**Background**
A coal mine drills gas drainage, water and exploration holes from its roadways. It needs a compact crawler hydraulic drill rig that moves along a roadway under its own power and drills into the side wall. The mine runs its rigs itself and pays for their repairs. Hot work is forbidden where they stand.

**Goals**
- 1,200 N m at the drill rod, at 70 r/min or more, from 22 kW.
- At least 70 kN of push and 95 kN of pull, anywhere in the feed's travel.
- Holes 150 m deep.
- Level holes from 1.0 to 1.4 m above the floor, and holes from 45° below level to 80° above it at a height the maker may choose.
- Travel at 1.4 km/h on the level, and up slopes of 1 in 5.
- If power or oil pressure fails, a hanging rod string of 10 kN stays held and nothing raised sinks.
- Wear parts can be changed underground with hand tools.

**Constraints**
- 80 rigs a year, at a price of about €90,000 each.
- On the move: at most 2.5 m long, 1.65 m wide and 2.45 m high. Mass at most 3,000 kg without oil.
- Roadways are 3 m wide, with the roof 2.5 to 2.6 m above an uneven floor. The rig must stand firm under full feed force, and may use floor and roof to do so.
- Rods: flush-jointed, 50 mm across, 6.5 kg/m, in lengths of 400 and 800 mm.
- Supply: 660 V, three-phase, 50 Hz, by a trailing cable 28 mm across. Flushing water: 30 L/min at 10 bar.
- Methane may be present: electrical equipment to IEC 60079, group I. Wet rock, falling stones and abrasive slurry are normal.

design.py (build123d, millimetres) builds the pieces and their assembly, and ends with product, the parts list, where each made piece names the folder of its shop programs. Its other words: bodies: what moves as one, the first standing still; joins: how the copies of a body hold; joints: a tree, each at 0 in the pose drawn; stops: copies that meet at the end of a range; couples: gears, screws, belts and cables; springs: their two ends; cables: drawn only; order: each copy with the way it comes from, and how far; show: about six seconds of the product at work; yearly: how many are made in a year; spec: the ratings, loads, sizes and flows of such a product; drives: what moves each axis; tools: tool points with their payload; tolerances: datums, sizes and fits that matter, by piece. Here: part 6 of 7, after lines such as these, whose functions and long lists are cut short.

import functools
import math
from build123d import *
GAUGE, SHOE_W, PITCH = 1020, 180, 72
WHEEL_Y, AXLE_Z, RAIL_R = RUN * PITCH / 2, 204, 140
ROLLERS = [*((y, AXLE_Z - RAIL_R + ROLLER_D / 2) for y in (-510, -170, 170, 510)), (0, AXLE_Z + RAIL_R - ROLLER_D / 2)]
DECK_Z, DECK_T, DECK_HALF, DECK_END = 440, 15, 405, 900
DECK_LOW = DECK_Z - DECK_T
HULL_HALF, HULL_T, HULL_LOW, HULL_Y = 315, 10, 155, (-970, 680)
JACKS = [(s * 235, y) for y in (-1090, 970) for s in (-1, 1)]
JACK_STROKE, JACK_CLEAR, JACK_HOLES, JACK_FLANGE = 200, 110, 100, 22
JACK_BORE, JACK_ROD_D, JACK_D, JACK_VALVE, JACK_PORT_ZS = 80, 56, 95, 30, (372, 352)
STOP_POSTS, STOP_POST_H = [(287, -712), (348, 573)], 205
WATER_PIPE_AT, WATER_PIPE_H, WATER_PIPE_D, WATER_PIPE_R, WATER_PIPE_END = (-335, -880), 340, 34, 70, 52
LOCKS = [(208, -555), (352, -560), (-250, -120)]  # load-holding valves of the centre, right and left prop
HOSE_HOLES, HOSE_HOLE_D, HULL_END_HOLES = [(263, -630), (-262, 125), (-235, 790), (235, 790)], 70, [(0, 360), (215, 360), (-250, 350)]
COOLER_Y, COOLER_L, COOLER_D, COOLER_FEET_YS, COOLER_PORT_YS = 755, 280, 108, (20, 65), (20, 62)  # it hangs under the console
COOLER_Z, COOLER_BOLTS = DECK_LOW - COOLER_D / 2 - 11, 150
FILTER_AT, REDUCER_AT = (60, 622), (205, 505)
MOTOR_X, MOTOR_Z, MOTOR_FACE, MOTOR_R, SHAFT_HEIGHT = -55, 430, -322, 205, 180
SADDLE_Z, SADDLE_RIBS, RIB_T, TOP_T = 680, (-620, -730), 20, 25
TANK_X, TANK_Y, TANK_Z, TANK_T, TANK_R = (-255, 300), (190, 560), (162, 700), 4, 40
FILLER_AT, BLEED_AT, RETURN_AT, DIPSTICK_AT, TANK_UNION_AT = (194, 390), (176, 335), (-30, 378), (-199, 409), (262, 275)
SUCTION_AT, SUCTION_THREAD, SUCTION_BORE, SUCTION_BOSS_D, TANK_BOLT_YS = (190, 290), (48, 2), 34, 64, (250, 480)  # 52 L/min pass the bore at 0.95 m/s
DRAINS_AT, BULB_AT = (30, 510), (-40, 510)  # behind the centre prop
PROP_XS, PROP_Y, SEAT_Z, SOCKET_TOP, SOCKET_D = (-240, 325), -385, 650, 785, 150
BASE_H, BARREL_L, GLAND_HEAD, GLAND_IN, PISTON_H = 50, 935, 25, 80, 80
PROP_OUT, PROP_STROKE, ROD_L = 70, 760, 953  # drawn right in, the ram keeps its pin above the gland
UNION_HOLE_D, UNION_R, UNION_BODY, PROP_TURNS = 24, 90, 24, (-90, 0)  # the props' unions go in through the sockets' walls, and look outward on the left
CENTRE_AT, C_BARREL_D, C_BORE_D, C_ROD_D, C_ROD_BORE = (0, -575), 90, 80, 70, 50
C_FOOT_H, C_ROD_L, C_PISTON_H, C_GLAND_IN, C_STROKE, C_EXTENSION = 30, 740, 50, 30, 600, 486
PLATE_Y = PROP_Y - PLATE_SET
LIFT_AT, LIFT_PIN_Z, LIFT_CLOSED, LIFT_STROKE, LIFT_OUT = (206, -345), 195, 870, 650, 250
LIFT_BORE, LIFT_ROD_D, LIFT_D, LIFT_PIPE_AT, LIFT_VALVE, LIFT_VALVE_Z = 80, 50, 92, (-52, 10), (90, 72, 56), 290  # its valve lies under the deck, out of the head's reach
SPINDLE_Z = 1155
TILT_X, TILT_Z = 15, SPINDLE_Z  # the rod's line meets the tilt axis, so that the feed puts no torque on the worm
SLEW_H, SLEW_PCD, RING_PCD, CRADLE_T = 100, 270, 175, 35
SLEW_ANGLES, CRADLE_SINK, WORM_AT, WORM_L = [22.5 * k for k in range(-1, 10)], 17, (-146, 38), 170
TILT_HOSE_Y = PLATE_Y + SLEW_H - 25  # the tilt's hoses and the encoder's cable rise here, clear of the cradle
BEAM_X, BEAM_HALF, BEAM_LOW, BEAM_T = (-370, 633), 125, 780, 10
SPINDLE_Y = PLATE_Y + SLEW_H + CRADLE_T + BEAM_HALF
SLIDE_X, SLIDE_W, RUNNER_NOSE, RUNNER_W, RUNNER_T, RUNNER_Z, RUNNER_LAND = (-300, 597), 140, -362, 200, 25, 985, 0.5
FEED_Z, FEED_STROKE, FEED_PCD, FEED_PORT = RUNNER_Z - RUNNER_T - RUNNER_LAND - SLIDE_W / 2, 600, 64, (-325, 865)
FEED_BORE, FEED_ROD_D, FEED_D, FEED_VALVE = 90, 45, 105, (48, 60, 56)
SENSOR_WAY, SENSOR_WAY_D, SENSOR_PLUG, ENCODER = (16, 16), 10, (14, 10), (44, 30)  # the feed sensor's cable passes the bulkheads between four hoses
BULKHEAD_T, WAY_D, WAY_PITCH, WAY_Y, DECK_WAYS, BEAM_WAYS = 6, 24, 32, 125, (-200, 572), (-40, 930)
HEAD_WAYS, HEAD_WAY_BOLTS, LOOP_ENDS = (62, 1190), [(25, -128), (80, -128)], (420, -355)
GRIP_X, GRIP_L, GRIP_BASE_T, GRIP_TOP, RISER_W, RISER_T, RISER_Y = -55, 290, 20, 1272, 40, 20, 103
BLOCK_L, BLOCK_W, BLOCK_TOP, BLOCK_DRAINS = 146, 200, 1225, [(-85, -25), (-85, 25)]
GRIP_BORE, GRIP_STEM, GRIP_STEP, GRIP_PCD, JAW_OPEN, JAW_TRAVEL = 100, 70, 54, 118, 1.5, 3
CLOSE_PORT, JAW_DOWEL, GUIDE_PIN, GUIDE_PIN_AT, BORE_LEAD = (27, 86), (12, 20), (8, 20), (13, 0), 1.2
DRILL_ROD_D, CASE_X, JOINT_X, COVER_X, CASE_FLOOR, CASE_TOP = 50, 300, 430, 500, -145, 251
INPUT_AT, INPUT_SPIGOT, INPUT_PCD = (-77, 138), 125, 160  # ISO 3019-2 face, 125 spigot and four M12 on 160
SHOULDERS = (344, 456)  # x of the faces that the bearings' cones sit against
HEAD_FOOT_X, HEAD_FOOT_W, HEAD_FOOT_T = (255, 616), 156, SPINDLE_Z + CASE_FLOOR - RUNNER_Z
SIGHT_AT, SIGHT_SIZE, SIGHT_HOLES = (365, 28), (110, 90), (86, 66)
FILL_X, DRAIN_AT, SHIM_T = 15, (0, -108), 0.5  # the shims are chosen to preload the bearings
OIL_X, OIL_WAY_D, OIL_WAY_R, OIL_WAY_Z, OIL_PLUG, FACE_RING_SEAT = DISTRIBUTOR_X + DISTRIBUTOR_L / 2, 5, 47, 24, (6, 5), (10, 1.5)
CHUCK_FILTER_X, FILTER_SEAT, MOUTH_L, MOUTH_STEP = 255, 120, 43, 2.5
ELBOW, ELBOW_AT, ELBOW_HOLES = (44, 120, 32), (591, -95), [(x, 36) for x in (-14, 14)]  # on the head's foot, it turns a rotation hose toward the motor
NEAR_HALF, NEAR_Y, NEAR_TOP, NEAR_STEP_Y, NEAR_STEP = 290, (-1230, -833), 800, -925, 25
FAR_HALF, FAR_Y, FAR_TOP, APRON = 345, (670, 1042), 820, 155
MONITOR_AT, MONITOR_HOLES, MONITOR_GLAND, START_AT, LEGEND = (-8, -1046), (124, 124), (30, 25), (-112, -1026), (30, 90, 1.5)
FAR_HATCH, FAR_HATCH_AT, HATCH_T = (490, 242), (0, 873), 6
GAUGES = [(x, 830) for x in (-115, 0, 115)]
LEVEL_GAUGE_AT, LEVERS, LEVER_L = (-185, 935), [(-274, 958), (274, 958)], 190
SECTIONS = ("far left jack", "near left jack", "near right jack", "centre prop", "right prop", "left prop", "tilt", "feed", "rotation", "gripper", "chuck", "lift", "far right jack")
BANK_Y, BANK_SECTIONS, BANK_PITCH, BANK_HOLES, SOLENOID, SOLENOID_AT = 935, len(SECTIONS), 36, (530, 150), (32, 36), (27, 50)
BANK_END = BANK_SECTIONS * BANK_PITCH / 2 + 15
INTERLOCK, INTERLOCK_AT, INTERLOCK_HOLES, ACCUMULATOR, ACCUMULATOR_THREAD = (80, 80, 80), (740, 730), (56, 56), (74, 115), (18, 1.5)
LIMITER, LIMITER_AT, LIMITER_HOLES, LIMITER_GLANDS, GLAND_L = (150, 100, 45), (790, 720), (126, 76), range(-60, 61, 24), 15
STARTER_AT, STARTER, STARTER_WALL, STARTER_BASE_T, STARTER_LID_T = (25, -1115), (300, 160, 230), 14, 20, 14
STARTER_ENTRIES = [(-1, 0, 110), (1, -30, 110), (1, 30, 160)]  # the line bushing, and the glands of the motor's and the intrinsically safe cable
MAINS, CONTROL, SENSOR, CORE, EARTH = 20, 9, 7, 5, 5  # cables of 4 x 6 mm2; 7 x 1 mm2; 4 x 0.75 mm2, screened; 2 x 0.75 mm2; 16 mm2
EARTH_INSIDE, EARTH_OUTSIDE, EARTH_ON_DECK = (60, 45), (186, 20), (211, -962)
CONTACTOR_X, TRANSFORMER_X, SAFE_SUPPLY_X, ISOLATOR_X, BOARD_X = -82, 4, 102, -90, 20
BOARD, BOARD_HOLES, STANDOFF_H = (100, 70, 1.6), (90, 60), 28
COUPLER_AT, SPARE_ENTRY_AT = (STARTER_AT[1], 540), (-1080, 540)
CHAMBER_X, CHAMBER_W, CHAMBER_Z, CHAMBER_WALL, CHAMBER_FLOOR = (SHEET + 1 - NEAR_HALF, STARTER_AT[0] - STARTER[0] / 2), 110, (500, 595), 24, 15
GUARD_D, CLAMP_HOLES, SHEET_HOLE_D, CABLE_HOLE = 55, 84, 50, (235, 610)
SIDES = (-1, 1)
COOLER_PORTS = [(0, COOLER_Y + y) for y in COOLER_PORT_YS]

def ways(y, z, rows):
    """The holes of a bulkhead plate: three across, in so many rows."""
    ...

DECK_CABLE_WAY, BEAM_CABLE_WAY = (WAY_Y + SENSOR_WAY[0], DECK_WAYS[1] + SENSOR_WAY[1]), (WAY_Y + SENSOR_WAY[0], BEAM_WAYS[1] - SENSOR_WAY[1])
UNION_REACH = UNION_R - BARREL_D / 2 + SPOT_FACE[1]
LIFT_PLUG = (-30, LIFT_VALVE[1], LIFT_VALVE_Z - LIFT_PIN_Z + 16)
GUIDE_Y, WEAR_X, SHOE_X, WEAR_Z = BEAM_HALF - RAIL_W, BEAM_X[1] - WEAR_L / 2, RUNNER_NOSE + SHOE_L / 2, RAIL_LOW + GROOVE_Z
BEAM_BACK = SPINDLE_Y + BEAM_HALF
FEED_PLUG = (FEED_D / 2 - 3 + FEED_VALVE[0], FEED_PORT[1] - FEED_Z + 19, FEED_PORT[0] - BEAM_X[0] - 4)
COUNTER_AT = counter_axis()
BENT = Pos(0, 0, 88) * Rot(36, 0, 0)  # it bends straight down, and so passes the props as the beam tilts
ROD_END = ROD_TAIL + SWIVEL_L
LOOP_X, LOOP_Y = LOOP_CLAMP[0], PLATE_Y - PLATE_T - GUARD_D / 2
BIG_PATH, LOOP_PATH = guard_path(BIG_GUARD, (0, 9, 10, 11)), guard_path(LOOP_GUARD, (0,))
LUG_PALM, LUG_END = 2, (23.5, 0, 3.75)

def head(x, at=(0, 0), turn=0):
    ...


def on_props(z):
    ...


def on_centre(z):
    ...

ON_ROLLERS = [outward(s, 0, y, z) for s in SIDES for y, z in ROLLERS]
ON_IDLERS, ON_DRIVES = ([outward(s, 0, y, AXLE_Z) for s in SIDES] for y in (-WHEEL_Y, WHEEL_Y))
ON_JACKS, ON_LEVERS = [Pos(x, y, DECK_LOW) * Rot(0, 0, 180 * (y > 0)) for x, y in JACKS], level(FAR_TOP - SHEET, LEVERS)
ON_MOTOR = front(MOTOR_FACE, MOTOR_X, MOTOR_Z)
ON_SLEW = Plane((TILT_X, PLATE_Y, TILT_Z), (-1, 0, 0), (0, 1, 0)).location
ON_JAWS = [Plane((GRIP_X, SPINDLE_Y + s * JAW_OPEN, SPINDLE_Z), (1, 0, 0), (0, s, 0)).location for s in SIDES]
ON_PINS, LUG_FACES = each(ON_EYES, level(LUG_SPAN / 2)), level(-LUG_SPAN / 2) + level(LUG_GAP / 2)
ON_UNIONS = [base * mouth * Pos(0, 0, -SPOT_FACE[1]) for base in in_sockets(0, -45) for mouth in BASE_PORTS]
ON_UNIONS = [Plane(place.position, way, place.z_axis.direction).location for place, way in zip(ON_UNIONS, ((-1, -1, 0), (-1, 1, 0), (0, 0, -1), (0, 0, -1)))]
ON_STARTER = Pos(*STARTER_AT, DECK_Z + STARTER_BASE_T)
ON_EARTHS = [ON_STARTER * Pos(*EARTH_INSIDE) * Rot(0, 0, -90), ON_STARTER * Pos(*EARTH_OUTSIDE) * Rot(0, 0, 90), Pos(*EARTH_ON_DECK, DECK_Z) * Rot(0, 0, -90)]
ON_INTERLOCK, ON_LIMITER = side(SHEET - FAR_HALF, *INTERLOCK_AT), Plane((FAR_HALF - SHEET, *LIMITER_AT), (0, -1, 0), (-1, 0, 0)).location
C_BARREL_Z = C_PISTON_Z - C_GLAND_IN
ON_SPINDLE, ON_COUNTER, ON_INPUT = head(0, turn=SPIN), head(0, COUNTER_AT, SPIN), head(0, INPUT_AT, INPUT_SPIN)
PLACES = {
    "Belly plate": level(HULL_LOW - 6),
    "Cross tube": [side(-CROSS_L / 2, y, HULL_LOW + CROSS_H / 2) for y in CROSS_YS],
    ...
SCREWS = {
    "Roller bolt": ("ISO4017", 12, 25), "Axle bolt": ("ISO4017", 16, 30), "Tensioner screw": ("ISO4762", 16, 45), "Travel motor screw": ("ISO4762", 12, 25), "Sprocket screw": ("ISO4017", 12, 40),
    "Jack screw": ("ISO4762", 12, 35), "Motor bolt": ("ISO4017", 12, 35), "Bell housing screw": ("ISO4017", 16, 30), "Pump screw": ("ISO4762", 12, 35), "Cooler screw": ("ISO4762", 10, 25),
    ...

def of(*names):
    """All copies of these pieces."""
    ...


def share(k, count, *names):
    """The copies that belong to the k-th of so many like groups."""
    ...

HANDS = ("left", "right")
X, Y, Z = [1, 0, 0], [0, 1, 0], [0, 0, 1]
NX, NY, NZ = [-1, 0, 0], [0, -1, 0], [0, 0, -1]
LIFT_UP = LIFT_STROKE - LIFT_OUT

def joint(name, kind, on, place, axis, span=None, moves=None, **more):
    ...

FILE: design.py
joints = [
    *(joint(f"{hand} travel", "hinge", "frame", place, X, moves=f"{hand} sprocket") for hand, place in zip(HANDS, ON_DRIVES)),
    *(joint(f"{hand} idler", "hinge", "frame", place, X) for hand, place in zip(HANDS, ON_IDLERS)),
    *(joint(f"roller {k + 1}", "hinge", "frame", place, X) for k, place in enumerate(ON_ROLLERS)),
    *(joint(f"jack {k + 1}", "slide", "frame", place, NZ, [0, JACK_STROKE]) for k, place in enumerate(ON_JACKS)),
    joint("pump drive", "hinge", "frame", ON_MOTOR, Y),
    # Nothing keeps a prop's round ram from turning as well
    *(joint(f"{hand} prop", "slide", "frame", place, Z, [-PROP_OUT, PROP_STROKE - PROP_OUT]) for hand, place in zip(HANDS, on_props(BASE_H + BARREL_L))),
    joint("centre prop", "slide", "frame", on_centre(C_BARREL_Z)[0], Z, [-C_STROKE, 0]),
    # If the centre prop stands low, the centre sleeve takes it along by its pad: its valve lets the oil over at 12 kN. The full lift needs a roof of 2484.
    joint("lift", "slide", "frame", Pos(sum(PROP_XS) / 2, PROP_Y, TILT_Z), Z, [-LIFT_OUT, LIFT_UP], "lift frame"),
    # The beam swings through all of this at full lift; the reach limiter bounds tilt and feed by REACH. The rod clears the left track down to 55 degrees below level.
    joint("tilt", "hinge", "lift frame", ON_SLEW * Pos(0, 0, SLEW_H / 2), Y, [-90, 90], "beam", after={"lift": LIFT_UP}),
    *(joint(f"{end} jaw", "slide", "beam", place * Pos(0, 0, GRIP_STEP), way, [0, JAW_OPEN]) for end, place, way in zip(("near", "far"), ON_JAWS, (Y, NY))),
    joint("feed", "slide", "beam", Pos(WEAR_X, SPINDLE_Y, RUNNER_Z - RUNNER_T / 2), X, [0, FEED_STROKE], "slide"),
    joint("spindle", "hinge", "slide", head(sum(SHOULDERS) / 2), X),
    joint("countershaft", "hinge", "slide", head(sum(SHOULDERS) / 2, COUNTER_AT), X),
    joint("motor shaft", "hinge", "slide", head(COVER_X, INPUT_AT), X),
    *(joint(f"{hand} lever", "hinge", "frame", place * Pos(0, 0, -12), X, [-18.5, 18.5], holds_by="hand") for hand, place in zip(HANDS, ON_LEVERS)),  # let go, the valve's spring centres it
]

# The main pump gives 38 L/min and the gear pump 14, at up to 22 MPa: 21.5 kW at the motor. The props get 8 MPa through a reducing valve.
# Spindle: 55 mL/r x 20 MPa / 2 pi x 8.01 x 0.87 = 1220 N m, and 38 L/min give 80 r/min. The 11.5 kW that don't reach the rod go into the flushing water, through the 15 kW cooler.
# Chuck: 20 MPa on 108 of each jaw's back press the four with 695 kN, which hold 120 kN at a friction of 0.174; its springs open them against 0.31 MPa, and its own tank line holds none.
# The distributor drags under 1 N m, and passes 1.6 L/min through the gear case at 50 C and 2.4 at 60 C, which put 0.12 bar on the lip seals.
# Feed, at 20 MPa: 127 kN on the bore and 95 on the annulus. The greased guides, pressed with 19 MPa at most, leave 120 kN to pull rods and 90 to drill, and 107 and 80 with the slide right out.
# The spindle's bearings bear that while a stuck string is freed; at a bit's usual 35 kN they last some 7000 hours.
# Gripper: 20 MPa open it against 63 kN of springs. These press each jaw on the rod with 43 kN, which holds 15 kN of hanging rods; to break a joint, 9.5 MPa add 75 kN.
# Travel: 19 L/min a side turn the sprockets at 27 r/min, 1.6 km/h.
drives = [
    *({"joint": f"{hand} travel", "by": share(k, 2, "Travel motor", "Travel hub"), "rated": 1800, "peak": 1980, "speed": 162, "brake": True} for k, hand in enumerate(HANDS)),
    *({"joint": f"jack {k + 1}", "by": share(k, 4, "Jack barrel", "Jack ram"), "rated": 100000, "peak": 110000, "speed": 23, "brake": True} for k in range(4)),
    {"joint": "pump drive", "by": of("Electric motor", "Motor rotor"), "rated": 143, "peak": 310, "speed": 8820, "brake": False},
    *({"joint": f"{hand} prop", "by": share(k, 2, "Prop barrel", "Prop piston"), "rated": 68000, "peak": 74000, "speed": 25, "brake": True} for k, hand in enumerate(HANDS)),
    {"joint": "centre prop", "by": of("Centre piston", "Centre barrel"), "rated": 36000, "peak": 40000, "speed": 45, "brake": True},
    {"joint": "lift", "by": of("Lift barrel", "Lift rod"), "rated": 100000, "peak": 110000, "speed": 45, "brake": True},
    {"joint": "tilt", "by": of("Slew housing", "Slew ring"), "rated": 4000, "peak": 6000, "speed": 6, "brake": True},
    *({"joint": f"{end} jaw", "by": ["Gripper block-1", f"Gripper piston-{k + 1}"], "rated": 105000, "peak": 118000, "speed": 15, "brake": True} for k, end in enumerate(("near", "far"))),
    {"joint": "feed", "by": of("Feed barrel", "Feed rod"), "rated": 95000, "peak": 127000, "speed": 130, "brake": True},
    {"joint": "spindle", "by": of("Head motor", "Head motor shaft"), "rated": 1200, "peak": 1340, "speed": 480, "brake": False},
]

stops = [
    *({"joint": f"{hand} prop", "at": at, "between": share(k, 2, "Prop piston", end)} for k, hand in enumerate(HANDS) for at, end in ((-PROP_OUT, "Prop base"), (PROP_STROKE - PROP_OUT, "Prop gland"))),
    *({"joint": "centre prop", "at": at, "between": of("Centre piston", end)} for at, end in ((-C_STROKE, "Centre cap"), (0, "Centre gland"))),
    *({"joint": "lift", "at": at, "between": of("Lift rod", "Lift barrel")} for at in (-LIFT_OUT, LIFT_UP)),
    *({"joint": "feed", "at": at, "between": of("Feed rod", "Feed barrel")} for at in (0, FEED_STROKE)),
]


def put(copies, way=None, travel=400):
    """One step: all copies of a piece by its name, or the copies listed."""
    return {"put": of(copies) if copies in list(PLACES) else [copies] if isinstance(copies, str) else copies, **({"from": way, "travel": travel} if way else {})}


def along_axis(copies, travel, sense=1):
    """Steps that bring copies in along their own z, those of one direction together."""
    steps = {}
    for copy in put(copies)["put"]:
        name, _, number = copy.rpartition("-")
        way = PLACES[name][int(number) - 1].z_axis.direction * sense
        steps.setdefault(tuple(round(v, 4) + 0.0 for v in way), []).append(copy)
    return [put(group, list(way), travel) for way, group in steps.items()]


def screwed(copies):
    return along_axis(copies, SCREWS[put(copies)["put"][0].rpartition("-")[0]][2] + 5)


def singly(copies):
    return [step for copy in copies for step in screwed(copy)]


def by_path(copy, *moves):
    return {**put(copy), "path": list(moves)}


def sprung(copies):
    return {**put(copies), "in_place": "opened"}


def group(name, *steps):
    return {"group": name, "steps": list(steps)}


def track_steps(k):
    """Rollers, idler, drive and track of the left (0) or right side."""
    mine, out, hand = lambda *names: share(k, 2, *names), (NX, X)[k], HANDS[k]
    steps = [group(f"{hand} yoke", put(mine("Yoke head")), put(mine("Yoke arm"), NY)), group(f"{hand} idler wheel", put(mine("Idler")), *along_axis(mine("Idler bush"), 50), *along_axis(mine("Idler seal"), 20)),
             group(f"{hand} idler unit", put(f"@{hand} yoke"), put(f"@{hand} idler wheel", NY), put(mine("Idler axle"), out, 150), *along_axis(mine("Axle washer"), 20), *screwed(mine("Axle bolt")), put(mine("Tensioner"), Y)),
             put(f"@{hand} idler unit", NY, 700), *screwed(mine("Tensioner screw"))]
    for n in range(k * len(ROLLERS), (k + 1) * len(ROLLERS)):
        part = lambda name: share(n, len(ON_ROLLERS), name)
        steps += [group(f"roller {n + 1}", put(part("Track roller")), *along_axis(part("Roller bush"), 50), *along_axis(part("Roller seal"), 20), put(part("Roller axle"), out, 140)),
                  put(f"@roller {n + 1}", Z if (n + 1) % len(ROLLERS) == 0 else NZ, 200)]
    return [*steps, *along_axis(mine("Roller washer"), 20), *screwed(mine("Roller bolt")), put(mine("Travel motor", "Travel hub"), out), *along_axis(mine("Travel motor screw"), 190), put(mine("Sprocket"), out, 150), *screwed(mine("Sprocket screw")),
            {"put": mine("Track"), "in_place": "wound"}]  # laid round the wheels and closed by its master pin


def prop_steps(k):
    mine, hand = lambda *names: share(k, 2, *names), HANDS[k]
    return [group(f"{hand} ram", put(mine("Prop piston")), put(mine("Prop rod"), Z, 50), put(mine("Guide band"), NZ, PISTON_H), sprung(mine("Piston seal")), sprung(mine("Pipe ring")), sprung(share(k, 3, "Pipe back-up ring"))),
            group(f"{hand} gland", put(mine("Prop gland")), sprung(mine("Rod seal")), sprung(mine("Rod wiper")), sprung(mine("Gland ring"))),
            group(f"{hand} stem", put(mine("Pad stem")), sprung(mine("Stem ring"))),
            group(f"{hand} column", put(mine("Prop base")), put(mine("Stand pipe"), Z, 50), put(mine("Prop barrel"), Z, 900), put(f"@{hand} ram", Z, 800), put(f"@{hand} gland", Z, 300), put(f"@{hand} stem", Z, 150), put(mine("Stem pin"), NY, 120)),
            put(f"@{hand} column", Z, 200), *screwed(mine("Socket bolt")), *along_axis(mine("Prop union"), 35)]


def jaw_steps(k):
    mine, way = lambda *names: share(k, 2, *names), (NY, Y)[k]
    return [group(f"jaw {k + 1}", put(mine("Gripper piston")), sprung(mine("Gripper stem ring")), sprung(mine("Gripper scraper")), sprung(mine("Gripper piston ring")), sprung(mine("Stem back-up ring")), sprung(mine("Piston back-up ring")),
                  *along_axis(mine("Gripper dowel"), 30, -1), *along_axis(mine("Gripper jaw"), 30, -1), *screwed(mine("Jaw screw"))),
            group(f"cap {k + 1}", put(mine("Gripper cap")), *along_axis(mine("Guide pin"), 30, -1), sprung(mine("Gripper cap ring")), sprung(mine("Cap back-up ring")))], \
        [put(f"@jaw {k + 1}", way, 120), put(mine("Disc springs"), way, 40), put(f"@cap {k + 1}", way, 40), *screwed(mine("Gripper cap screw"))]


def chuck_way(k):
    return [round(v, 4) for v in (ON_SPINDLE * Rot(0, 0, 90 * k)).x_axis.direction]


order = [
    group("right socket", put("Right socket"), put("Socket seat", Z, 200)),
    put("Belly plate"), put("Cross tube", Z), put("Cylinder lug", NY, 100), put("Hull side", Z), put("Hull end", Z), put("Motor bed", Z), put("Column post", Z),
    *(put(share(k, 2, name), way, 200) for name in ("Inner frame plate", "Tensioner seat", "Outer frame plate") for k, way in enumerate((NX, X))), put("Drive drum", Y), put("Drive cheek", Y), put("Frame top", Z), put("Deck", Z),
    put("Near gusset", NY), put("Far gusset", Y), put("Deck bulkhead", Z), put("@right socket", Z), put("Pedestal pad", Z), put("Lifting lug", Z), put("Stop post", Z), put("Post cap", Z), put("Water pipe", Z), put("Cable anchor", Z), sprung("Deck grommet"),
    sprung([f"Wall grommet-{k}" for k in (1, 2, 4, 5, 6, 7)]),
    *track_steps(0), *track_steps(1),
    *(put(share(k, 4, "Jack barrel", "Jack ram"), NZ) for k in range(4)), *screwed("Jack screw"),
    put(of("Lift barrel", "Lift rod"), Z, 700), by_path("Cylinder pin-1", [-130, 0, 0], [0, 0, 700]), by_path("Pin circlip-1", [110, 0, 0], [0, -60, 0], [0, 0, -300]),
    group("power pack", put(of("Electric motor", "Motor rotor")), put("Coupling", Y, 100), put("Bell housing", Y, 200), *screwed("Bell housing screw"), put(of("Pump", "Pump shaft"), Y, 100), *screwed("Pump screw")),
    put("@power pack", Z, 700), *screwed("Motor bolt"),
    group("tank", put("Tank wall"), put("Tank front", NY), put("Tank floor", NZ), put("Suction boss", NY), put("Drain boss", NZ), put("Tank baffle", Z, 600), put("Tank top", Z), put("Tank ear-1", NX), put("Tank ear-2", X)),
    group("tank cover", put("Tank cover"), put("Return pipe", NZ, 50)),
    put("@tank", Z, 700), *screwed("Tank screw"), put("Tank plug", NZ, 40), by_path("Suction strainer", [0, -200, 0], [-155, 0, 0], [0, 0, 500]), put("Tank gasket", Z), put("@tank cover", Z, 500), *screwed("Tank cover bolt"),
    put(of("Filler", "Return filter", "Test point", "Dipstick", "Reducing valve", "Drain manifold", "Thermometer bulb", "Tank union"), Z),
    put(of("Lock valve", "Pressure filter", "Valve bank", "Stop button"), Z), put("Oil cooler", NZ, 200), *(step for name in ("Lock valve screw", "Reducing valve screw", "Filter screw", "Valve bank screw", "Cooler screw") for step in screwed(name)),

    group("centre ram", put("Centre foot"), put("Centre pipe", Z, 50), put("Centre rod", Z, 800)),
    group("centre gland", put("Centre gland"), sprung("Centre rod seal"), sprung("Centre rod wiper"), sprung("Centre gland ring")),
    group("centre piston", put("Centre piston"), put("Centre guide band", NZ, C_PISTON_H), sprung("Centre piston seal"), sprung("Centre pipe ring"), sprung(share(2, 3, "Pipe back-up ring"))),
    group("centre barrel", put("Centre barrel"), put("Centre cap", Z, 50), put("Centre extension", Z, 50), put("Centre stem", Z, 150), *along_axis("Centre stem pin", 60)),
    group("pedestal", put("Pedestal foot"), put("Pedestal rib", Z), put("Pedestal web", Z), put("Pedestal top", Z), put("Left socket", Z)),
    group("saddle", put("Saddle top"), put("Saddle rib", NZ), put("Saddle foot", NZ),
          put("@centre ram", Z), *screwed("Centre foot screw"), put("@centre gland", Z, 200), put("@centre piston", Z, 100), put("@centre barrel", Z, 200)),
    put("@pedestal", Z, 500), *screwed("Pedestal screw"), put("@saddle", Z, 500), *screwed("Saddle screw"), *prop_steps(0), *prop_steps(1),

    group("lift frame", put("Cross plate"), put("Guide sleeve-1", NX), put("Guide sleeve-2", X), put("Lift lug", Z), put("Bracket rib", NY), put("Bracket plate", NY),
          put(["Sleeve liner-2", "Sleeve liner-4"], NZ, 200), put(["Sleeve liner-1", "Sleeve liner-3"], NZ, 100), *along_axis(of("Grease nipple")[:2], 20),
          put(of("Slew housing", "Slew ring"), Y), *screwed("Slew housing screw")),
    put("@lift frame", Z, 1700), *along_axis("Cylinder pin-2", 80), by_path("Pin circlip-2", [round(-6 * v, 3) for v in ON_PINS[1].z_axis.direction], [0, 0, 900]),
    group("centre sleeve", put("Centre sleeve"), put("Sleeve flange", Y), put("Centre liner-1", NZ, 200), put("Centre liner-2", Z, 150)),
    put("@centre sleeve", Z, 1400), *screwed("Flange screw"), put(of("Roof pad", "Centre pad"), Z, 100),

    group("beam", put("Beam channel"), put(of("Near rail", "Far rail"), Z), put(of("Near guide housing", "Far guide housing"), Z), put("Gripper riser", Z), put("Beam end", NX), put("Cradle", NY), put("Beam bulkhead", Y), sprung("Wall grommet-3"), put("Base dowel", Z, 40),
          *along_axis(of("Grease nipple")[2:], 20), put(of("Feed barrel", "Feed rod"), X, 1050), *screwed("Feed barrel screw")),
    put("@beam", Y, 200), *screwed("Cradle screw"),
    group("slide", put("Slide tube"), put("Runner", Z), put("Slide end", X), put("Slide shoe-1", NY, 40), put("Slide shoe-2", Y, 40), put("Shoe pin", Z, 50)),
    put("@slide", X, 1050), put("Wear guide", X, 160), *screwed("Guide screw"), *screwed("Feed rod screw"),
    group("spindle", put("Spindle"), *along_axis(share(0, 2, "Spindle key"), 30), put("Spindle wheel", X, 160), put("Spindle spacer", X, 110), put("Spindle shim", X, 60), put("Spindle bearing cone-1", NX, 130)),
    group("countershaft", put("Countershaft"), put("Counter key", chuck_way(0), 30), put("Counter wheel", X, 80), put("Counter shim", X, 30), put("Counter bearing cone-1", NX, 30), put("Counter bearing cone-2", X, 30)),
    group("cover", put("Gear cover"), put(["Spindle bearing cup-2", "Counter bearing cup-2"], NX, 80)),
    group("gearbox", put("Gear case"), put(["Spindle bearing cup-1", "Counter bearing cup-1"], X, 140), put("Joint dowel", X, 40), put("@spindle", X, 220), put("@countershaft", X, 200), put("Spindle bearing cone-2", X, 60),
          put("@cover", X, 100), *screwed("Joint screw"), put("Spindle seal", X, 30), put("Sight cover", Z), *screwed("Sight cover screw"), put("Leak-off union", Z, 30), put("Drain plug", X, 30),
          put("Hold pin", NX, 30), put("Head bulkhead", NX, 30), *screwed("Bulkhead screw"),
          put("Foot dowel", NZ, 40), put("Head foot", NZ, 60), *screwed("Case screw")),
    put("@gearbox", Z, 1000), *screwed("Foot screw"), put("Elbow block", Z, 60), *screwed("Elbow screw"),
    group("head motor", put(of("Head motor", "Head motor shaft")), put("Motor pinion", NX, 70), put("Pinion washer", NX, 20), *screwed("Pinion bolt")),
    put("@head motor", X, 200), *singly(of("Head motor screw")),
    group("thrust ring", put("Thrust ring"), sprung(of("Outer thrust seal", "Inner thrust seal"))),
    group("distributor", put("Distributor"), sprung("Distributor ring"), sprung("Distributor back-up ring")),
    group("chuck housing", put("Chuck housing"), put("Hub seal", NX, 150), put("Housing dowel", X, 30), put("@distributor", X, 50), put("Housing cover", Z, 30), *screwed("Housing cover screw")),
    group("chuck back", put("Chuck back"), *along_axis(of("Oil plug")[:2], 30)),
    group("jaws 1", put("Chuck jaw-1"), put(share(1, 4, "Jaw spring"), chuck_way(2), 30), put("Chuck jaw-2", chuck_way(2), 30)),
    group("jaws 2", put("Chuck jaw-3"), put(share(3, 4, "Jaw spring"), chuck_way(0), 30), put("Chuck jaw-4", chuck_way(0), 30)),
    group("jaws", put("@jaws 1"), put(share(0, 4, "Jaw spring") + share(2, 4, "Jaw spring"), chuck_way(3), 30), put("@jaws 2", chuck_way(3), 30)),
    group("chuck sleeve", put("Chuck sleeve"), put("Gap strip", NX, 140)),

    group("chuck", put("Chuck shell"), *along_axis("Oil plug-3", 20), put("Face ring", X, 10), put("@chuck sleeve", NX, 140), put("@jaws", NX, 140)),
    group("chuck cap", put("Chuck cap"), put("Jaw dowel", X, 40)),
    put("@thrust ring", NX, 120), *along_axis(share(1, 2, "Spindle key"), 30), put("@chuck housing", NX, 200), *screwed("Chuck housing screw"), put("@chuck back", NX, 200), put("Spindle nut", NX, 120), put("@chuck", NX, 110),
    put("@chuck cap", NX, 60), *screwed("Chuck screw"), put("Chuck filter", Z, 100),
    *jaw_steps(0)[0], *jaw_steps(1)[0],
    group("gripper", put("Gripper base"), put("Gripper cheek", Z), put("Gripper block", Z), *screwed("Block screw"), put("Guide bush", NX, 120), *screwed("Guide bush screw"), *jaw_steps(0)[1], *jaw_steps(1)[1]),
    group("hood", put("Gripper hood"), *screwed(of("Hood screw")[-1]), put("Hood nut", NZ, 20)),
    group("drill string", put("Drill rod"), put("Tail rod", X, 60)),
    by_path("@gripper", [0, 0, 19], [-60, 0, 0], [0, 0, 500]), *screwed("Gripper screw"), put("@hood", Z), *screwed(of("Hood screw")[:-1]), put("@drill string", NX, 1000),

    group("starter lid", put("Starter lid"), put(of("Isolator", "Standoff"), NZ, 100), put("Relay board", NZ, 40), *screwed("Board screw")),
    group("starter", put("Starter base"), put("Starter case", Z), put("Starter flange", Z), put("Terminal chamber", NX), put("Line bushing", X, 40),
          put(of("Contactor", "Control supply", "Safe supply"), Z), *screwed("Switchgear screw"), put(of("Earth lug")[:2], Z), *screwed(of("Earth screw")[:2]),
          *along_axis(of("Starter gland", "Control gland"), 40), put("@starter lid", Z, 100), *screwed("Starter lid screw")),
    group("near box", put("Near box"), put("Near box back", Y), put(share(0, 2, "Box foot", "Lid cleat"), Z, 500), put("Entry cap", X, 60), *along_axis("Coupler nut", 40), sprung("Sheet grommet-1")),
    group("console", put("Console"), put(share(1, 2, "Box foot", "Lid cleat"), NY, 500), sprung("Sheet grommet-2")),
    put("@near box", Z, 500), put("@console", Y, 600), *screwed("Box screw"),
    group("interlock", put("Interlock valve"), put("Accumulator", Y, 30)), by_path("@interlock", [35, 0, 0], [0, 0, 300]), by_path("Reach limiter", [-35, 0, 0], [0, 0, 300]), *screwed("Wall screw"),
    by_path("@starter", [0, 0, 22], [30, 0, 0], [0, 0, 500]), *screwed("Starter screw"), put("Earth lug-3", Z), *screwed("Earth screw-3"),
    put("Cable coupler", NX, 60), put("Cable cleat", Y, 60), *screwed("Cleat screw"), *(by_path(name, [0, 0, 40], [0, 180, 0], [40, 0, 0], [0, 0, 300]) for name in ("Chamber lid", "Chamber screw")),
    group("near lid", put("Near lid"), put("Near hatch", Z), *screwed(of("Hatch screw")[:-4]), *screwed("Strip screw"), put([*of("Hatch nut")[:-4], "Strip nut-1"], NZ, 30),
          put("Legend plate", Z), put(of("Methane monitor", "Start button"), Z), *screwed("Monitor screw")),
    group("console lid", put("Console lid"), put("Console hatch", Z), *screwed(of("Hatch screw")[-4:]), put(of("Hatch nut")[-4:], NZ, 30), put(of("Pressure gauge", "Oil thermometer"), Z),
          *(put(share(k, 2, "Travel valve", "Valve rocker"), NZ) for k in (0, 1)), *screwed("Travel valve screw"), put("Lever", Z), put("Lever nut", Z), put("Knob", Z)),
    put("@near lid", Z), put("@console lid", Z), *screwed("Lid screw"),
    {**put("Long hose guard"), "in_place": "wound"}, {**put("Loop hose guard"), "in_place": "wound"}, *along_axis("Saddle clamp", 80), *screwed("Clamp screw"),
]


def hose(d, *stations, finish="black rubber"):
    """A run through corner points, bent at 3.2 diameters; a body's name among them carries the points that follow it. A pair is a point with its heading."""
    body, points = "frame", []
    for station in stations:
        if isinstance(station, str):
            body = station
        else:
            points.append((body, *(map(Vector, station) if len(station) == 2 else (Vector(station), None))))
    legs = [b[1] - a[1] for a, b in zip(points, points[1:])]
    backs = [0, *(0 if p[2] else 3.2 * d * math.tan(math.radians(a.get_angle(b)) / 2) for p, a, b in zip(points[1:], legs, legs[1:])), 0]
    room = [min(1, 0.97 * leg.length / (a + b + 1e-9)) for leg, a, b in zip(legs, backs, backs[1:])]
    through = []
    for k, (body, p, heading) in enumerate(points):
        if backs[k] > 0.5:
            ways = [leg.normalized() for leg in legs[k - 1:k + 1]]
            through += [(body, p + way * (s * backs[k] * min(room[k - 1:k + 1])), way) for s, way in zip(SIDES, ways)]
        else:
            through.append((body, p, heading or legs[min(k, len(legs) - 1)].normalized()))
    return {"d": d, "finish": finish, "through": [[body, [round(v, 1) for v in p], [round(v, 3) for v in way]] for body, p, way in through]}


def guarded(path, k):
    """The k-th of seven strands inside a hose guard."""
    count, across, stations = round(path.length / 70), Vector(0, 0.3, 1), []
    for n in range(count + 1):
        way = path % (n / count)
        across = (across - way * across.dot(way)).normalized()
        stations.append((path @ (n / count) + across.rotate(Axis((0, 0, 0), way), 60 * k) * (13.5 if k < 6 else 0), way))
    return stations


def port(section, line):
    """A work port of the valve bank: line 0 is A, line 1 is B."""
    return (BANK_PITCH * (SECTIONS.index(section) - (BANK_SECTIONS - 1) / 2), BANK_Y - 60, DECK_Z + 60 + 35 * line)


def to_guard(start, k):
    """From the console through the long guard."""
    strand = guarded(BIG_PATH, k)
    return [start, (start[0], strand[0][0].Y, strand[0][0].Z), *strand]


def lane(s, start, z, out=0):
    """From a port of the console, or a list of points, along the tank's left (-1) or right wall."""
    x = TANK_X[s > 0] + s * (16 + out)
    return [*(start if isinstance(start, list) else [start, (start[0], 780, start[2]), (x - s * 85, 640 + out, z)]), (x, 540 + out, z), (x, 200, z)]


def lock_port(k, line, end):
    return (LOCKS[k][0] + 12 * (2 * line - 1), LOCKS[k][1] + end * 32, DECK_Z + 18)


def lock_top(k, line):
    return (LOCKS[k][0] + 12 * (2 * line - 1), LOCKS[k][1], DECK_Z + 36)


def grip_port(line, s):
    """On the near (-1) or far side: line 0 opens the jaw, line 1 closes it."""
    up, out = CLOSE_PORT if line else (0, GRIP_STEP + 2)
    return (GRIP_X - BLOCK_L / 2, SPINDLE_Y + s * out, SPINDLE_Z + up)


def moved(point, x=0, y=0, z=0):
    return (point[0] + x, point[1] + y, point[2] + z)


def on_motor(x, y, z):
    return tuple((head(COVER_X, INPUT_AT) * BENT * Pos(x, y, z)).position)


def pipe(d, *stations):
    return hose(d, *stations, finish="blackened steel")


def deck_way(column, row):
    return (DECK_WAYS[0], *ways(WAY_Y, DECK_WAYS[1], 3)[3 * row + column])


def beam_way(column, row):
    """Row 0 lies on the outside of the loop from the deck."""
    return (BEAM_WAYS[0], *ways(WAY_Y, BEAM_WAYS[1], 3)[3 * (2 - row) + column])


def head_way(column, row):
    return (CASE_X - BULKHEAD_T, *ways(*HEAD_WAYS, 2)[3 * row + column])


def loop(start, end, turn, body):
    """A slack U between two bulkheads, whose legs run along x as far as turn; its far leg ends on that body."""
    a, b, out = Vector(turn, *start[1:]), Vector(turn, *end[1:]), Vector(math.copysign(1, turn - start[0]), 0, 0)
    return [(start, out), (a, out), ((a + b) / 2 + out * (b - a).length / 2, (b - a).normalized()), body, (b, -out), (end, -out)]


def to_beam(column, row, start=None):
    """From the console along the tank's left wall, and round the loop to the beam."""
    (_, y, z), out = deck_way(column, row), 17 + 26 * (2 - column)
    feed = [*lane(-1, start, z, out)[:-1], (TANK_X[0] - 16 - out, y, z)] if start else []
    return [*feed, *loop(deck_way(column, row), beam_way(column, row), LOOP_ENDS[0], "beam")]


def to_head(column, row, start=None):
    """On to the head, round a second loop, which rolls with the feed."""
    return [*to_beam(column, row, start), *loop(beam_way(column, row), head_way(column, row), LOOP_ENDS[1], "slide")[1:]]


def bow(x, stations, inside=0):
    """A strand in a plane across x, through (y, z, heading in degrees), and so far inside that line."""
    ways = [Vector(0, 1, 0).rotate(Axis.X, heading) for *_, heading in stations]
    return [(Vector(x, y, z) + way.cross(Vector(inside, 0, 0)), way) for (y, z, _), way in zip(stations, ways)]


def to_lift_frame(k):
    """The k-th strand along the deck's left edge, up beside the column in a slack bow, which straightens as the frame rises, and through the guard."""
    x, pitch = -436, 14 * k
    low = bow(x, [(-225, 465, 180), (-335, 575, 90), (-335, 625, 90), (-440, 730, 180), (-530, 730, 180), (-665, 865, 90)], pitch)
    strand = [(p, -way) for p, way in guarded(LOOP_PATH, (4 + k) % 6)[::-1]]
    mouth, inward = strand[0]
    return [(x, 20, 465 + pitch), *low, "lift frame", *bow(x, [(-530, 1000, 0), (-410, 1000, 0)], pitch), ((-400 + pitch, TILT_HOSE_Y, 1100), (0.46, 0, 0.89)), tuple(mouth - inward * 110), *strand]


def drain_port(across, z):
    """On the back of the drain manifold."""
    return (DRAINS_AT[0] + across, DRAINS_AT[1] + 22, TANK_Z[1] + z)


def interlock_port(y, z=None):
    """On its inner face, or without z on its underside."""
    w, h, depth = INTERLOCK
    return tuple((ON_INTERLOCK * (Pos(y, -h / 2, depth / 2) if z is None else Pos(y, z, depth))).position)


def limiter_gland(k):
    """From the k-th gland, counted from the tank, down to where its cable turns."""
    end = tuple((ON_LIMITER * Pos(-LIMITER_GLANDS[k], -LIMITER[1] / 2 - GLAND_L, LIMITER[2] / 2)).position)
    return [end, moved(end, z=-36)]


def union_end(k, line, out=0):
    """Where a pipe leaves a union of the left (0) or right prop."""
    return tuple((ON_UNIONS[2 * k + line] * Pos(UNION_BODY / 2 + out, 0, UNION_REACH)).position)


def to_lift(x, y, z, end):
    """Down the right hole in the deck, outside the hull past the tank, and in to the lift cylinder."""
    return [(x, y, z), (HULL_HALF + 15, y - 80, z), (HULL_HALF + 15, ROLLERS[-1][0], z), (end[0], ROLLERS[-1][0], z), moved(end, y=90), end]


def in_starter(x, y, z):
    return tuple((ON_STARTER * Pos(x, y, z)).position)


# Outside diameters of the hoses: tight-bend two-wire hose for 280 bar (ISO 11237 R19, of a make rated for radii of 40, 50 and 70 at DN6, 10 and 12), and suction hose. Their end fittings and bulkhead unions are left out
LINES, DN2, DN6, DN10, DN12, DN40 = (0, 1), 5, 13, 18, 22, 50
NEAR_JACK, FAR_JACK, JACK_FACE = JACKS[1], JACKS[3], JACK_D / 2 + JACK_VALVE
RIGHT_LANE, DROPS = TANK_X[1] + 16, [(226, 768), (231, 790)]  # where two more hoses pass each hole in the console's floor
LIFT_PORTS = [(LIFT_AT[0] - 10 + 26 * line, LIFT_AT[1] + LIFT_VALVE[1], LIFT_VALVE_Z - 8) for line in LINES]
ELBOW_IN, ELBOW_OUT = ((ELBOW_AT[0] + x, SPINDLE_Y + ELBOW_AT[1] + y, RUNNER_Z + HEAD_FOOT_T + ELBOW[2] / 2) for x, y in ((0, ELBOW[1] / 2), (ELBOW[0] / 2, 16 - ELBOW[1] / 2)))
MOTOR_BOW = TangentArc(ELBOW_OUT, on_motor(-14, -42, 186), tangent=Vector(1, 0, 0).rotate(Axis.Y, 35))  # one even bend from the elbow block to the motor
PUMP_SIDE, COOLER_END, RISER = MOTOR_X + 56, [(0, COOLER_Y, COOLER_Z + s * 12) for s in SIDES], moved(deck_way(1, 0), x=-66)
LEAK_OFF = (SIGHT_AT[0] + FILL_X, SPINDLE_Y + SIGHT_AT[1], SPINDLE_Z + CASE_TOP + 32)
SWIVEL_SLACK = [((x, 32, z), Vector(1, 0, 0).rotate(Axis.Y, fall)) for x, z, fall in ((405, 1065, 90), (350, 970, 150), (300, 940, 150), (245, 845, 90), (390, 700, 0), (485, 700, 0), (630, 845, -90), (630, 980, -90))]  # it hangs behind the beam
hoses = [
    hose(DN40, (SUCTION_AT[0], TANK_Y[0] - 39, SUCTION_AT[1]), (SUCTION_AT[0], 105, SUCTION_AT[1]), (SUCTION_AT[0], -70, 385), (PUMP_SIDE, -70, 385)),
    # pumps to filter and valves
    hose(DN12, (PUMP_SIDE, 18, 475), (RIGHT_LANE, 18, 497), *lane(1, [(FILTER_AT[0] + 36, FILTER_AT[1], 497), (231, FILTER_AT[1] + 6, 497)], 497)[::-1]),
    hose(DN12, (FILTER_AT[0] + 30, FILTER_AT[1] + 20, 600), (322, 720, 590), (322, BANK_Y - 20, 520), (BANK_END, BANK_Y - 20, 520)),
    hose(DN10, (PUMP_SIDE - 12, 70, 456), (RIGHT_LANE, 70, 474), (RIGHT_LANE, 540, 474), (190, 690, 474), (-305, 740, 560), (-305, BANK_Y - 20, 520), (-BANK_END, BANK_Y - 20, 520)),
    hose(DN6, (BANK_END - 8, BANK_Y - 30, 560), (BANK_END - 8, BANK_Y - 30, 640), (REDUCER_AT[0] + 80, 640, 645), (REDUCER_AT[0] + 80, 590, 718), (REDUCER_AT[0] + 80, REDUCER_AT[1] + 12, 718), (REDUCER_AT[0] + 32, REDUCER_AT[1] + 12, 718)),
    hose(DN6, (REDUCER_AT[0] - 32, REDUCER_AT[1], 718), (125, REDUCER_AT[1], 718), (125, 590, 718), (125, 640, 645), (-BANK_END + 8, BANK_Y - 30, 650), (-BANK_END + 8, BANK_Y - 30, 560)),
    # return through the cooler and the filter
    hose(DN12, (BANK_END - 8, BANK_Y - 50, 545), (BANK_END - 8, 800, 545), (130, COOLER_PORTS[1][1], 660), (*COOLER_PORTS[1], 640), (*COOLER_PORTS[1], DECK_LOW)),
    hose(DN12, (*COOLER_PORTS[0], DECK_LOW), (*COOLER_PORTS[0], 600), (-12, 620, 620), (-6, 580, 745), (RETURN_AT[0] + 24, RETURN_AT[1] + 42, 745)),
    # straight to the tank: the drains of the pump, the travel motors and the reducing valve, and the returns of the chuck and the interlock valve
    hose(8, (REDUCER_AT[0] + 12, REDUCER_AT[1] - 22, 728), (REDUCER_AT[0] + 12, 450, 742), (252, 352, 748), (*TANK_UNION_AT, 748), (*TANK_UNION_AT, TANK_Z[1] + 16), finish="zinc steel"),
    hose(DN6, start := interlock_port(-22, 22), moved(start, x=70), (-170, start[1], 645), (-100, 620, 645), (DRAINS_AT[0] - 10, 610, 730), drain_port(0, 30)),
    hose(DN10, (PUMP_SIDE, -20, 478), (RIGHT_LANE + 26, -20, 478), (RIGHT_LANE + 26, 200, 478), (RIGHT_LANE, 440, 620), (RIGHT_LANE, 600, 680), (DRAINS_AT[0] + 11, 600, 715), drain_port(11, 15)),
    *(hose(DN6, (s * (GAUGE / 2 - 187), HOSE_HOLES[2][1], AXLE_Z + 26), (s * 215, 786, AXLE_Z + 26), (s * 215, 786, 620), (s * 150, 650, 645), (DRAINS_AT[0] + s * 14, 600, 745), drain_port(s * 14, 45)) for s in SIDES),
    hose(DN6, (x := port("chuck", 0)[0], BANK_Y - 60, 565), (x, 780, 565), (DRAINS_AT[0], 660, 645), (DRAINS_AT[0], 600, 745), drain_port(0, 45)),
    # gauges for rotation, feed and props, and the thermometer's capillary
    *(hose(DN2, (x, BANK_Y - 50, DECK_Z + 135), (x, BANK_Y - 50, 680), (x, y, 740), (x, y, FAR_TOP + HATCH_T - 16)) for x, y in GAUGES),
    hose(3, (*LEVEL_GAUGE_AT, FAR_TOP + HATCH_T - 16), (*LEVEL_GAUGE_AT, 770), (LEVEL_GAUGE_AT[0], 690, 645), (BULB_AT[0], 600, 645), (BULB_AT[0], 575, 760), (*BULB_AT, 760), (*BULB_AT, TANK_Z[1] + 24), finish="copper"),
    # travel
    *(hose(DN10, (s * (BANK_END - 8), BANK_Y + 30 * line, 560), (s * (BANK_END - 8), BANK_Y + 30 * line, 600), (x - s * 12, y - 20 + 30 * line, 670), (x - s * 12, y - 20 + 30 * line, 707)) for s, (x, y) in zip(SIDES, LEVERS) for line in LINES),
    *(hose(DN10, (x + s * 12, y - 15 + 30 * line, 707), (x + s * 12, y - 15 + 30 * line, 620 - 22 * line), (s * 245, 779 + 22 * line, 620 - 22 * line), (s * 245, 779 + 22 * line, AXLE_Z), (s * (GAUGE / 2 - 187), 779 + 22 * line, AXLE_Z))
      for s, (x, y) in zip(SIDES, LEVERS) for line in LINES),
    # floor jacks, each from a section of its own
    *(hose(DN6, *to_guard(port("near right jack", line), 3 * line), (HOSE_HOLES[0][0] - 7 + 14 * line, -660, 660), (HOSE_HOLES[0][0] - 7 + 14 * line, HOSE_HOLES[0][1], 540), (HOSE_HOLES[0][0] - 7 + 14 * line, HOSE_HOLES[0][1], z),
           (HULL_END_HOLES[1][0], -800, z), (HULL_END_HOLES[1][0], NEAR_JACK[1] + JACK_FACE, z)) for line, z in enumerate(JACK_PORT_ZS)),
    *(hose(DN6, start := port("near left jack", line), moved(start, y=-45), (-x, y, start[2]), (-x, y, low := 340 - 14 * line), (end := HULL_END_HOLES[2][0], 700, low), (end, 660, low), (-281, 580, low), (-281, -150, low), (-245, -260, low),
           (-245, -800, low), (end, -900, z), (end, NEAR_JACK[1] + JACK_FACE, z)) for line, ((x, y), z) in enumerate(zip(DROPS, JACK_PORT_ZS))),
    *(hose(DN6, start := port(f"far {hand} jack", line), (x := s * (231 - 12 * line), y := 813 - 11 * line, start[2]), (x, y, z), (x, FAR_JACK[1] - JACK_FACE, z)) for s, hand in zip(SIDES, HANDS) for line, z in enumerate(JACK_PORT_ZS)),
    # props: two hoses to each one's load-holding valve, and steel pipes on from there
    *(hose(DN6, *to_guard(port("centre prop", line), 1 + line), (262, -655, 680), moved(lock_top(0, line), z=120), lock_top(0, line)) for line in LINES),
    pipe(10, lock_port(0, 0, 1), moved(lock_port(0, 0, 1), y=50), (190, -470, 725), (0, -470, 695), (CENTRE_AT[0], CENTRE_AT[1] + 43, SADDLE_Z + 15)),
    pipe(10, lock_port(0, 1, 1), moved(lock_port(0, 1, 1), y=50), (205, -480, 640), (175, -662, 700), (0, -662, 695), (CENTRE_AT[0], CENTRE_AT[1] - 43, SADDLE_Z + 15)),
    *(hose(DN6, *to_guard(port("right prop", line), 4 + line), (280, -655, 680), moved(lock_top(1, line), z=130), lock_top(1, line)) for line in LINES),
    *(pipe(10, lock_port(1, line, 1), moved(lock_port(1, line, 1), y=35), union_end(1, line, 120), union_end(1, line)) for line in LINES),
    *(hose(DN6, *lane(-1, port("left prop", line), 485 + 16 * line, 35), (-306, 70, 485 + 16 * line), moved(lock_port(2, line, 1), y=70), lock_port(2, line, 1)) for line in LINES),
    *(pipe(10, lock_port(2, line, -1), moved(lock_port(2, line, -1), y=-55 - 15 * line), (-418, -222 - 15 * line, 470), (-418, PROP_Y + 18 - 36 * line, 585 - 16 * line), union_end(0, line, 45), union_end(0, line)) for line in LINES),
    # lift, to the valve on its cylinder
    *(hose(DN6, start := port("lift", line), (start[0], 845, start[2] + 60), (*at, start[2] + 70), *to_lift(*at, 268 + 14 * line, LIFT_PORTS[line])) for line, at in enumerate(DROPS)),
    # tilt: a slack loop up to the lift frame, then its guard
    *(hose(DN6, *lane(-1, port("tilt", line), 485 + 16 * line, 60), *to_lift_frame(line),
           (LOOP_X - 14 + 9 * line, LOOP_Y, 1490), (x := -146 + 14 * line, PLATE_Y + 44, 1490), (x, PLATE_Y + 44, TILT_Z - 115)) for line in LINES),
    # feed and gripper: the lines that open the gripper and close the chuck go through the interlock valve; hoses to the beam's bulkhead, and steel pipes on from there
    *(hose(DN10, *to_beam(1 + line, 2, port("feed", line))) for line in LINES),
    *(pipe(12, "beam", start := beam_way(1 + line, 2), (-150, *start[1:]), (x := FEED_PORT[0] + 7 - 22 * line, start[1], FEED_PORT[1]), (x, SPINDLE_Y + FEED_D / 2 - 3 + FEED_VALVE[0], FEED_PORT[1])) for line in LINES),
    *(hose(DN6, start := port(section, line), (start[0], 800, start[2]), (-100, end[1], 660), moved(end, x=90), end) for section, line, end in (("gripper", 0, interlock_port(-22, -22)), ("chuck", 1, interlock_port(22, -22)))),
    hose(DN6, *to_beam(0, 1, [start := interlock_port(-22), moved(start, z=-60), (-330, 630, 572)])),
    hose(DN6, *to_beam(0, 2, port("gripper", 1))),
    *(pipe(8, "beam", start := beam_way(0, 1 + line), moved(start, x=-40), (start[0] - 40, BEAM_BACK + 6, start[2]), (x := grip_port(line, 1)[0] - 28 - 12 * line, BEAM_BACK + 6, start[2]), (x, BEAM_BACK + 6, grip_port(line, 1)[2]),
           (x, *grip_port(line, 1)[1:]), grip_port(line, 1)) for line in LINES),
    *(pipe(8, "beam", grip_port(line, -1), moved(grip_port(line, -1), x=-28 - 12 * line), moved(grip_port(line, -1), x=-28 - 12 * line, z=z), moved(grip_port(line, 1), x=-28 - 12 * line, z=z), moved(grip_port(line, 1), x=-28 - 12 * line),
           grip_port(line, 1)) for line, z in enumerate((-60, -100))),
    # rotation, chuck, and the drain of the head's motor and gear case: over both loops
    hose(DN12, *to_head(1, 1, port("rotation", 0)), moved(head_way(1, 1), x=70), (480, 66, 1040), (560, 0, 1030), moved(ELBOW_IN, y=90), ELBOW_IN),
    hose(DN12, "slide", *((MOTOR_BOW @ (k / 3), MOTOR_BOW % (k / 3)) for k in range(4))),
    hose(DN12, *to_head(2, 1, port("rotation", 1)), moved(head_way(2, 1), x=110), (500, 94, 1075), (590, -30, 1062), on_motor(14, -150, 150), on_motor(14, -56, 150)),
    hose(DN6, *to_head(2, 0, [start := interlock_port(22), moved(start, z=-90), (-271, 640, 540)]), moved(head_way(2, 0), x=51), (345, 150, 1230), (345, 110, 1340), (CHUCK_FILTER_X, 20, 1340), (CHUCK_FILTER_X, SPINDLE_Y + 32, 1340)),
    pipe(10, "slide", (CHUCK_FILTER_X, SPINDLE_Y + 32, 1305), (CHUCK_FILTER_X, 14, 1305), (OIL_X, 14, 1230), (OIL_X, 14, SPINDLE_Z), (OIL_X, SPINDLE_Y + 117, SPINDLE_Z)),
    hose(DN10, *to_head(0, 0, [drain_port(-11, 15), (DRAINS_AT[0] - 11, 600, 715), (-200, 690, 560)])),
    hose(DN6, "slide", head_way(0, 0), moved(head_way(0, 0), x=226), (530, -75, 1225), (560, -125, 1290), on_motor(36, 68, 20), on_motor(36, 68, 75)),
    hose(DN10, "slide", head_way(0, 0), (LEAK_OFF[0], *head_way(0, 0)[1:]), (LEAK_OFF[0], 30, LEAK_OFF[2] + 62), moved(LEAK_OFF, z=62), LEAK_OFF),
    # flushing water: the mine's hose, with its own cock, goes on the pipe; through the cooler, and over both loops to the swivel on the rod, with the slack to follow it to the end of an added rod of 800
    hose(DN10, (*WATER_PIPE_AT, DECK_LOW), (*WATER_PIPE_AT, 320), (-422, -560, 315), (-422, -230, 315), (-400, *ROLLERS[-1]), (-255, *ROLLERS[-1]), (-281, 170, 300), (-281, 605, 300), (0, 605, COOLER_END[0][2]), COOLER_END[0]),
    hose(DN10, COOLER_END[1], (0, 605, COOLER_END[1][2]), (-281, 605, 360), (-281, 240, 360), (*RISER[:2], 360), RISER, *to_head(1, 0), *SWIVEL_SLACK, (680, -45, 1095), (680, SPINDLE_Y, SPINDLE_Z), (ROD_END, SPINDLE_Y, SPINDLE_Z)),
]

LUG_ENDS = [tuple((place * Pos(LUG_END)).position) for place in ON_EARTHS]
GLANDS = [in_starter(STARTER[0] / 2 + 30, y, z) for _, y, z in STARTER_ENTRIES[1:]]
BUSHING = [in_starter(x - STARTER[0] / 2, *STARTER_ENTRIES[0][1:]) for x in (0, STARTER_WALL + 12)]
BOARD_Z, MONITOR_LEAD, START_LEAD = STARTER[2] - STANDOFF_H, (*MONITOR_AT, NEAR_TOP + HATCH_T - MONITOR_GLAND[1]), (*START_AT, NEAR_TOP + HATCH_T + LEGEND[2] - 55)
LIFT_SENSOR = moved((*LIFT_AT, LIFT_PIN_Z), LIFT_PLUG[0], LIFT_PLUG[1] + SENSOR_PLUG[1], LIFT_PLUG[2])
FEED_SENSOR = (BEAM_X[0] + FEED_PLUG[2], SPINDLE_Y + FEED_PLUG[0] + SENSOR_PLUG[1], FEED_Z + FEED_PLUG[1])
TILT_SENSOR = (TILT_X + (WORM_L + ENCODER[1]) / 2, PLATE_Y + WORM_AT[1], TILT_Z + WORM_AT[0] - ENCODER[0] / 2)
wires = [
    # mains: the line bushing's cores go to the inlet's terminals in the chamber, and to the isolator
    hose(12, start := (CHAMBER_X[0] + 22, *COUPLER_AT), moved(start, x=25), moved(BUSHING[0], x=-70), BUSHING[0]),
    hose(12, BUSHING[1], moved(BUSHING[1], x=25), in_starter(-105, 0, 170)),
    hose(12, in_starter(ISOLATOR_X + 13, 20, 170), in_starter(CONTACTOR_X, 30, 110)),
    hose(12, in_starter(CONTACTOR_X + 23, -30, 110), in_starter(CONTACTOR_X + 23, -30, 145), in_starter(60, -30, 125), in_starter(120, -30, 110), GLANDS[0]),
    hose(MAINS, GLANDS[0], moved(GLANDS[0], x=66), moved(GLANDS[0], x=66, y=90), (CABLE_HOLE[0] + 5, -900, CABLE_HOLE[1] - 6), (CABLE_HOLE[0] + 5, -780, CABLE_HOLE[1] - 6), (235, -640, 600), (228, -527, 650), (MOTOR_X + 206, -527, 650)),
    *(hose(EARTH, *lead, in_starter(EARTH_INSIDE[0], -52, 40), in_starter(EARTH_INSIDE[0], -15, 4), LUG_ENDS[0], finish="yellow rubber") for lead in (
        [BUSHING[1], moved(BUSHING[1], x=16), in_starter(-100, -52, 125), in_starter(-40, -52, 70)], [GLANDS[0], in_starter(120, -30, 110), in_starter(110, -52, 70)])),
    hose(EARTH, LUG_ENDS[1], moved(LUG_ENDS[1], y=12), moved(LUG_ENDS[1], x=-16, y=26, z=4), (LUG_ENDS[2][0] - 16, LUG_ENDS[2][1] - 40, LUG_ENDS[1][2] + 4), moved(LUG_ENDS[2], y=-16), LUG_ENDS[2], finish="yellow rubber"),
    # 24 V, which stays inside the starter
    hose(CORE, in_starter(ISOLATOR_X + 25, 20, 170), in_starter(ISOLATOR_X + 25, 20, 140), in_starter(TRANSFORMER_X - 24, 28, 140), in_starter(TRANSFORMER_X - 24, 28, 95)),
    hose(CORE, in_starter(TRANSFORMER_X + 24, 28, 95), in_starter(TRANSFORMER_X + 24, 28, 140), in_starter(BOARD_X + 33, 41, 180), in_starter(BOARD_X + 33, 41, 215), in_starter(BOARD_X + 33, 28, BOARD_Z + 5)),

    hose(CORE, in_starter(CONTACTOR_X + 23, 30, 110), in_starter(CONTACTOR_X + 23, 30, 150), in_starter(BOARD_X - 30, 41, 180), in_starter(BOARD_X - 30, 41, 215), in_starter(BOARD_X - 30, 28, BOARD_Z + 5)),
    hose(SENSOR, in_starter(BOARD_X + 43, 0, BOARD_Z + 7), in_starter(SAFE_SUPPLY_X - 16, 0, BOARD_Z + 7), in_starter(SAFE_SUPPLY_X - 16, -28, 150), in_starter(SAFE_SUPPLY_X - 16, -28, 80)),
    # intrinsically safe 12 V: monitor, start button, near stop button, reach limiter, far stop button
    hose(CONTROL, in_starter(SAFE_SUPPLY_X, 30, 80), in_starter(SAFE_SUPPLY_X, 30, 160), GLANDS[1], moved(GLANDS[1], x=32), (237, MONITOR_AT[1], 740), (*MONITOR_AT, 740), MONITOR_LEAD),
    hose(CONTROL, start := moved(MONITOR_LEAD, x=-9), (*start[:2], 720), (*START_AT, 720), START_LEAD),
    hose(CONTROL, START_LEAD, (*START_AT, 720), (-60, -960, 720), (CABLE_HOLE[0] - 7, -900, CABLE_HOLE[1] + 9), (CABLE_HOLE[0] - 7, -790, CABLE_HOLE[1] + 9), (250, -670, 530), (HOSE_HOLES[0][0], HOSE_HOLES[0][1] - 12, 480), (HOSE_HOLES[0][0], HOSE_HOLES[0][1] - 12, 390), (*STOP_POSTS[0], 390), (*STOP_POSTS[0], 598)),
    hose(CONTROL, (*STOP_POSTS[0], 598), (STOP_POSTS[0][0] + 5, STOP_POSTS[0][1], 380), (HOSE_HOLES[0][0], HOSE_HOLES[0][1] + 12, 380), (HOSE_HOLES[0][0], HOSE_HOLES[0][1] + 12, 540), (270, -660, 680),
         *((p, -way) for p, way in guarded(BIG_PATH, 6)[::-1]), (-300, 720, 468), (200, 720, 450), (255, 730, 619), *limiter_gland(0)[::-1]),
    hose(CONTROL, *limiter_gland(4), (259, 790, 580), (259, 790, 380), (275, 765, 308), (331, 735, 308), (331, 650, 330), (*STOP_POSTS[1], 385), (*STOP_POSTS[1], 598)),
    # the limiter's sensors follow the hoses of their drives; its output goes to the valve bank
    hose(SENSOR, *limiter_gland(3), (213, 773, 619), *to_lift(213, 773, 296, LIFT_SENSOR)),
    hose(SENSOR, *lane(-1, [*limiter_gland(1), (-200, 700, 600), (-331, 660, 517)], 517, 60), *to_lift_frame(2),
         (LOOP_X + 6, LOOP_Y, 1475), (-118, -312, 1475), (-150, -312, 1330), (-150, -312, 955), (*TILT_SENSOR[:2], 955), TILT_SENSOR),
    hose(SENSOR, *lane(-1, [*limiter_gland(2), (-180, 690, 619)], DECK_CABLE_WAY[1], 30)[:-1], (TANK_X[0] - 46, *DECK_CABLE_WAY), *loop((DECK_WAYS[0], *DECK_CABLE_WAY), (BEAM_WAYS[0], *BEAM_CABLE_WAY), LOOP_ENDS[0], "beam"),
         (-150, *BEAM_CABLE_WAY), (FEED_SENSOR[0], BEAM_CABLE_WAY[0], FEED_SENSOR[2]), FEED_SENSOR),
    hose(SENSOR, *limiter_gland(5), (326, BANK_Y + SOLENOID_AT[0], 580), (326, *(coil := (BANK_Y + SOLENOID_AT[0], DECK_Z + SOLENOID_AT[1]))), (BANK_END + SOLENOID[1], *coil)),
]

# 660 V three-phase, 25 A, from the mine's trailing cable: inlet, terminal chamber, line bushing, isolator (63 A), contactor with overload relay (40 A), motor (22 kW, 24 A); 4 x 6 mm2 with the earth.
# The mine's feeder switch guards that cable against short circuit and earth leakage. The earth cores have their own screw in the starter, and a strap bonds it to the deck, which the boxes are bolted to on bare metal.
# 24 V, 2 A, from the control supply behind the isolator, and only inside the flameproof starter: relay board, which feeds the contactor's coil (0.25 A) and the safe supply (0.35 A).
# 12 V, 1 A, intrinsically safe (Ex ia I Ma), from the safe supply, and all that leaves the starter beside the motor's cable: methane monitor (0.17 A), the buttons,
# and the reach limiter with its three sensors and the valve bank's cut-off (0.33 A). These may stay live in gas.
# The safe supply's isolator repeats two circuits to the board: the start button, and the monitor's contact in series with both stop buttons. The board's relay holds itself, and each of these three stops the motor.
# The track brakes then close by their springs. The chuck's line falls below 150 bar, and the interlock valve lets the gripper's 12 mL off to the tank, so that its springs close it within 0.3 s;
# the accumulator's 53 mL meanwhile keep the chuck above 100 bar (60 kN) for 2 s. Nor can the gripper be opened while the chuck is open.
# All axes are hydraulic, worked from the valve bank and the two travel valves.
cables = hoses + wires

PROPS_UP, CENTRE_DOWN = 595, -200  # all three pads meet a roof of 2600
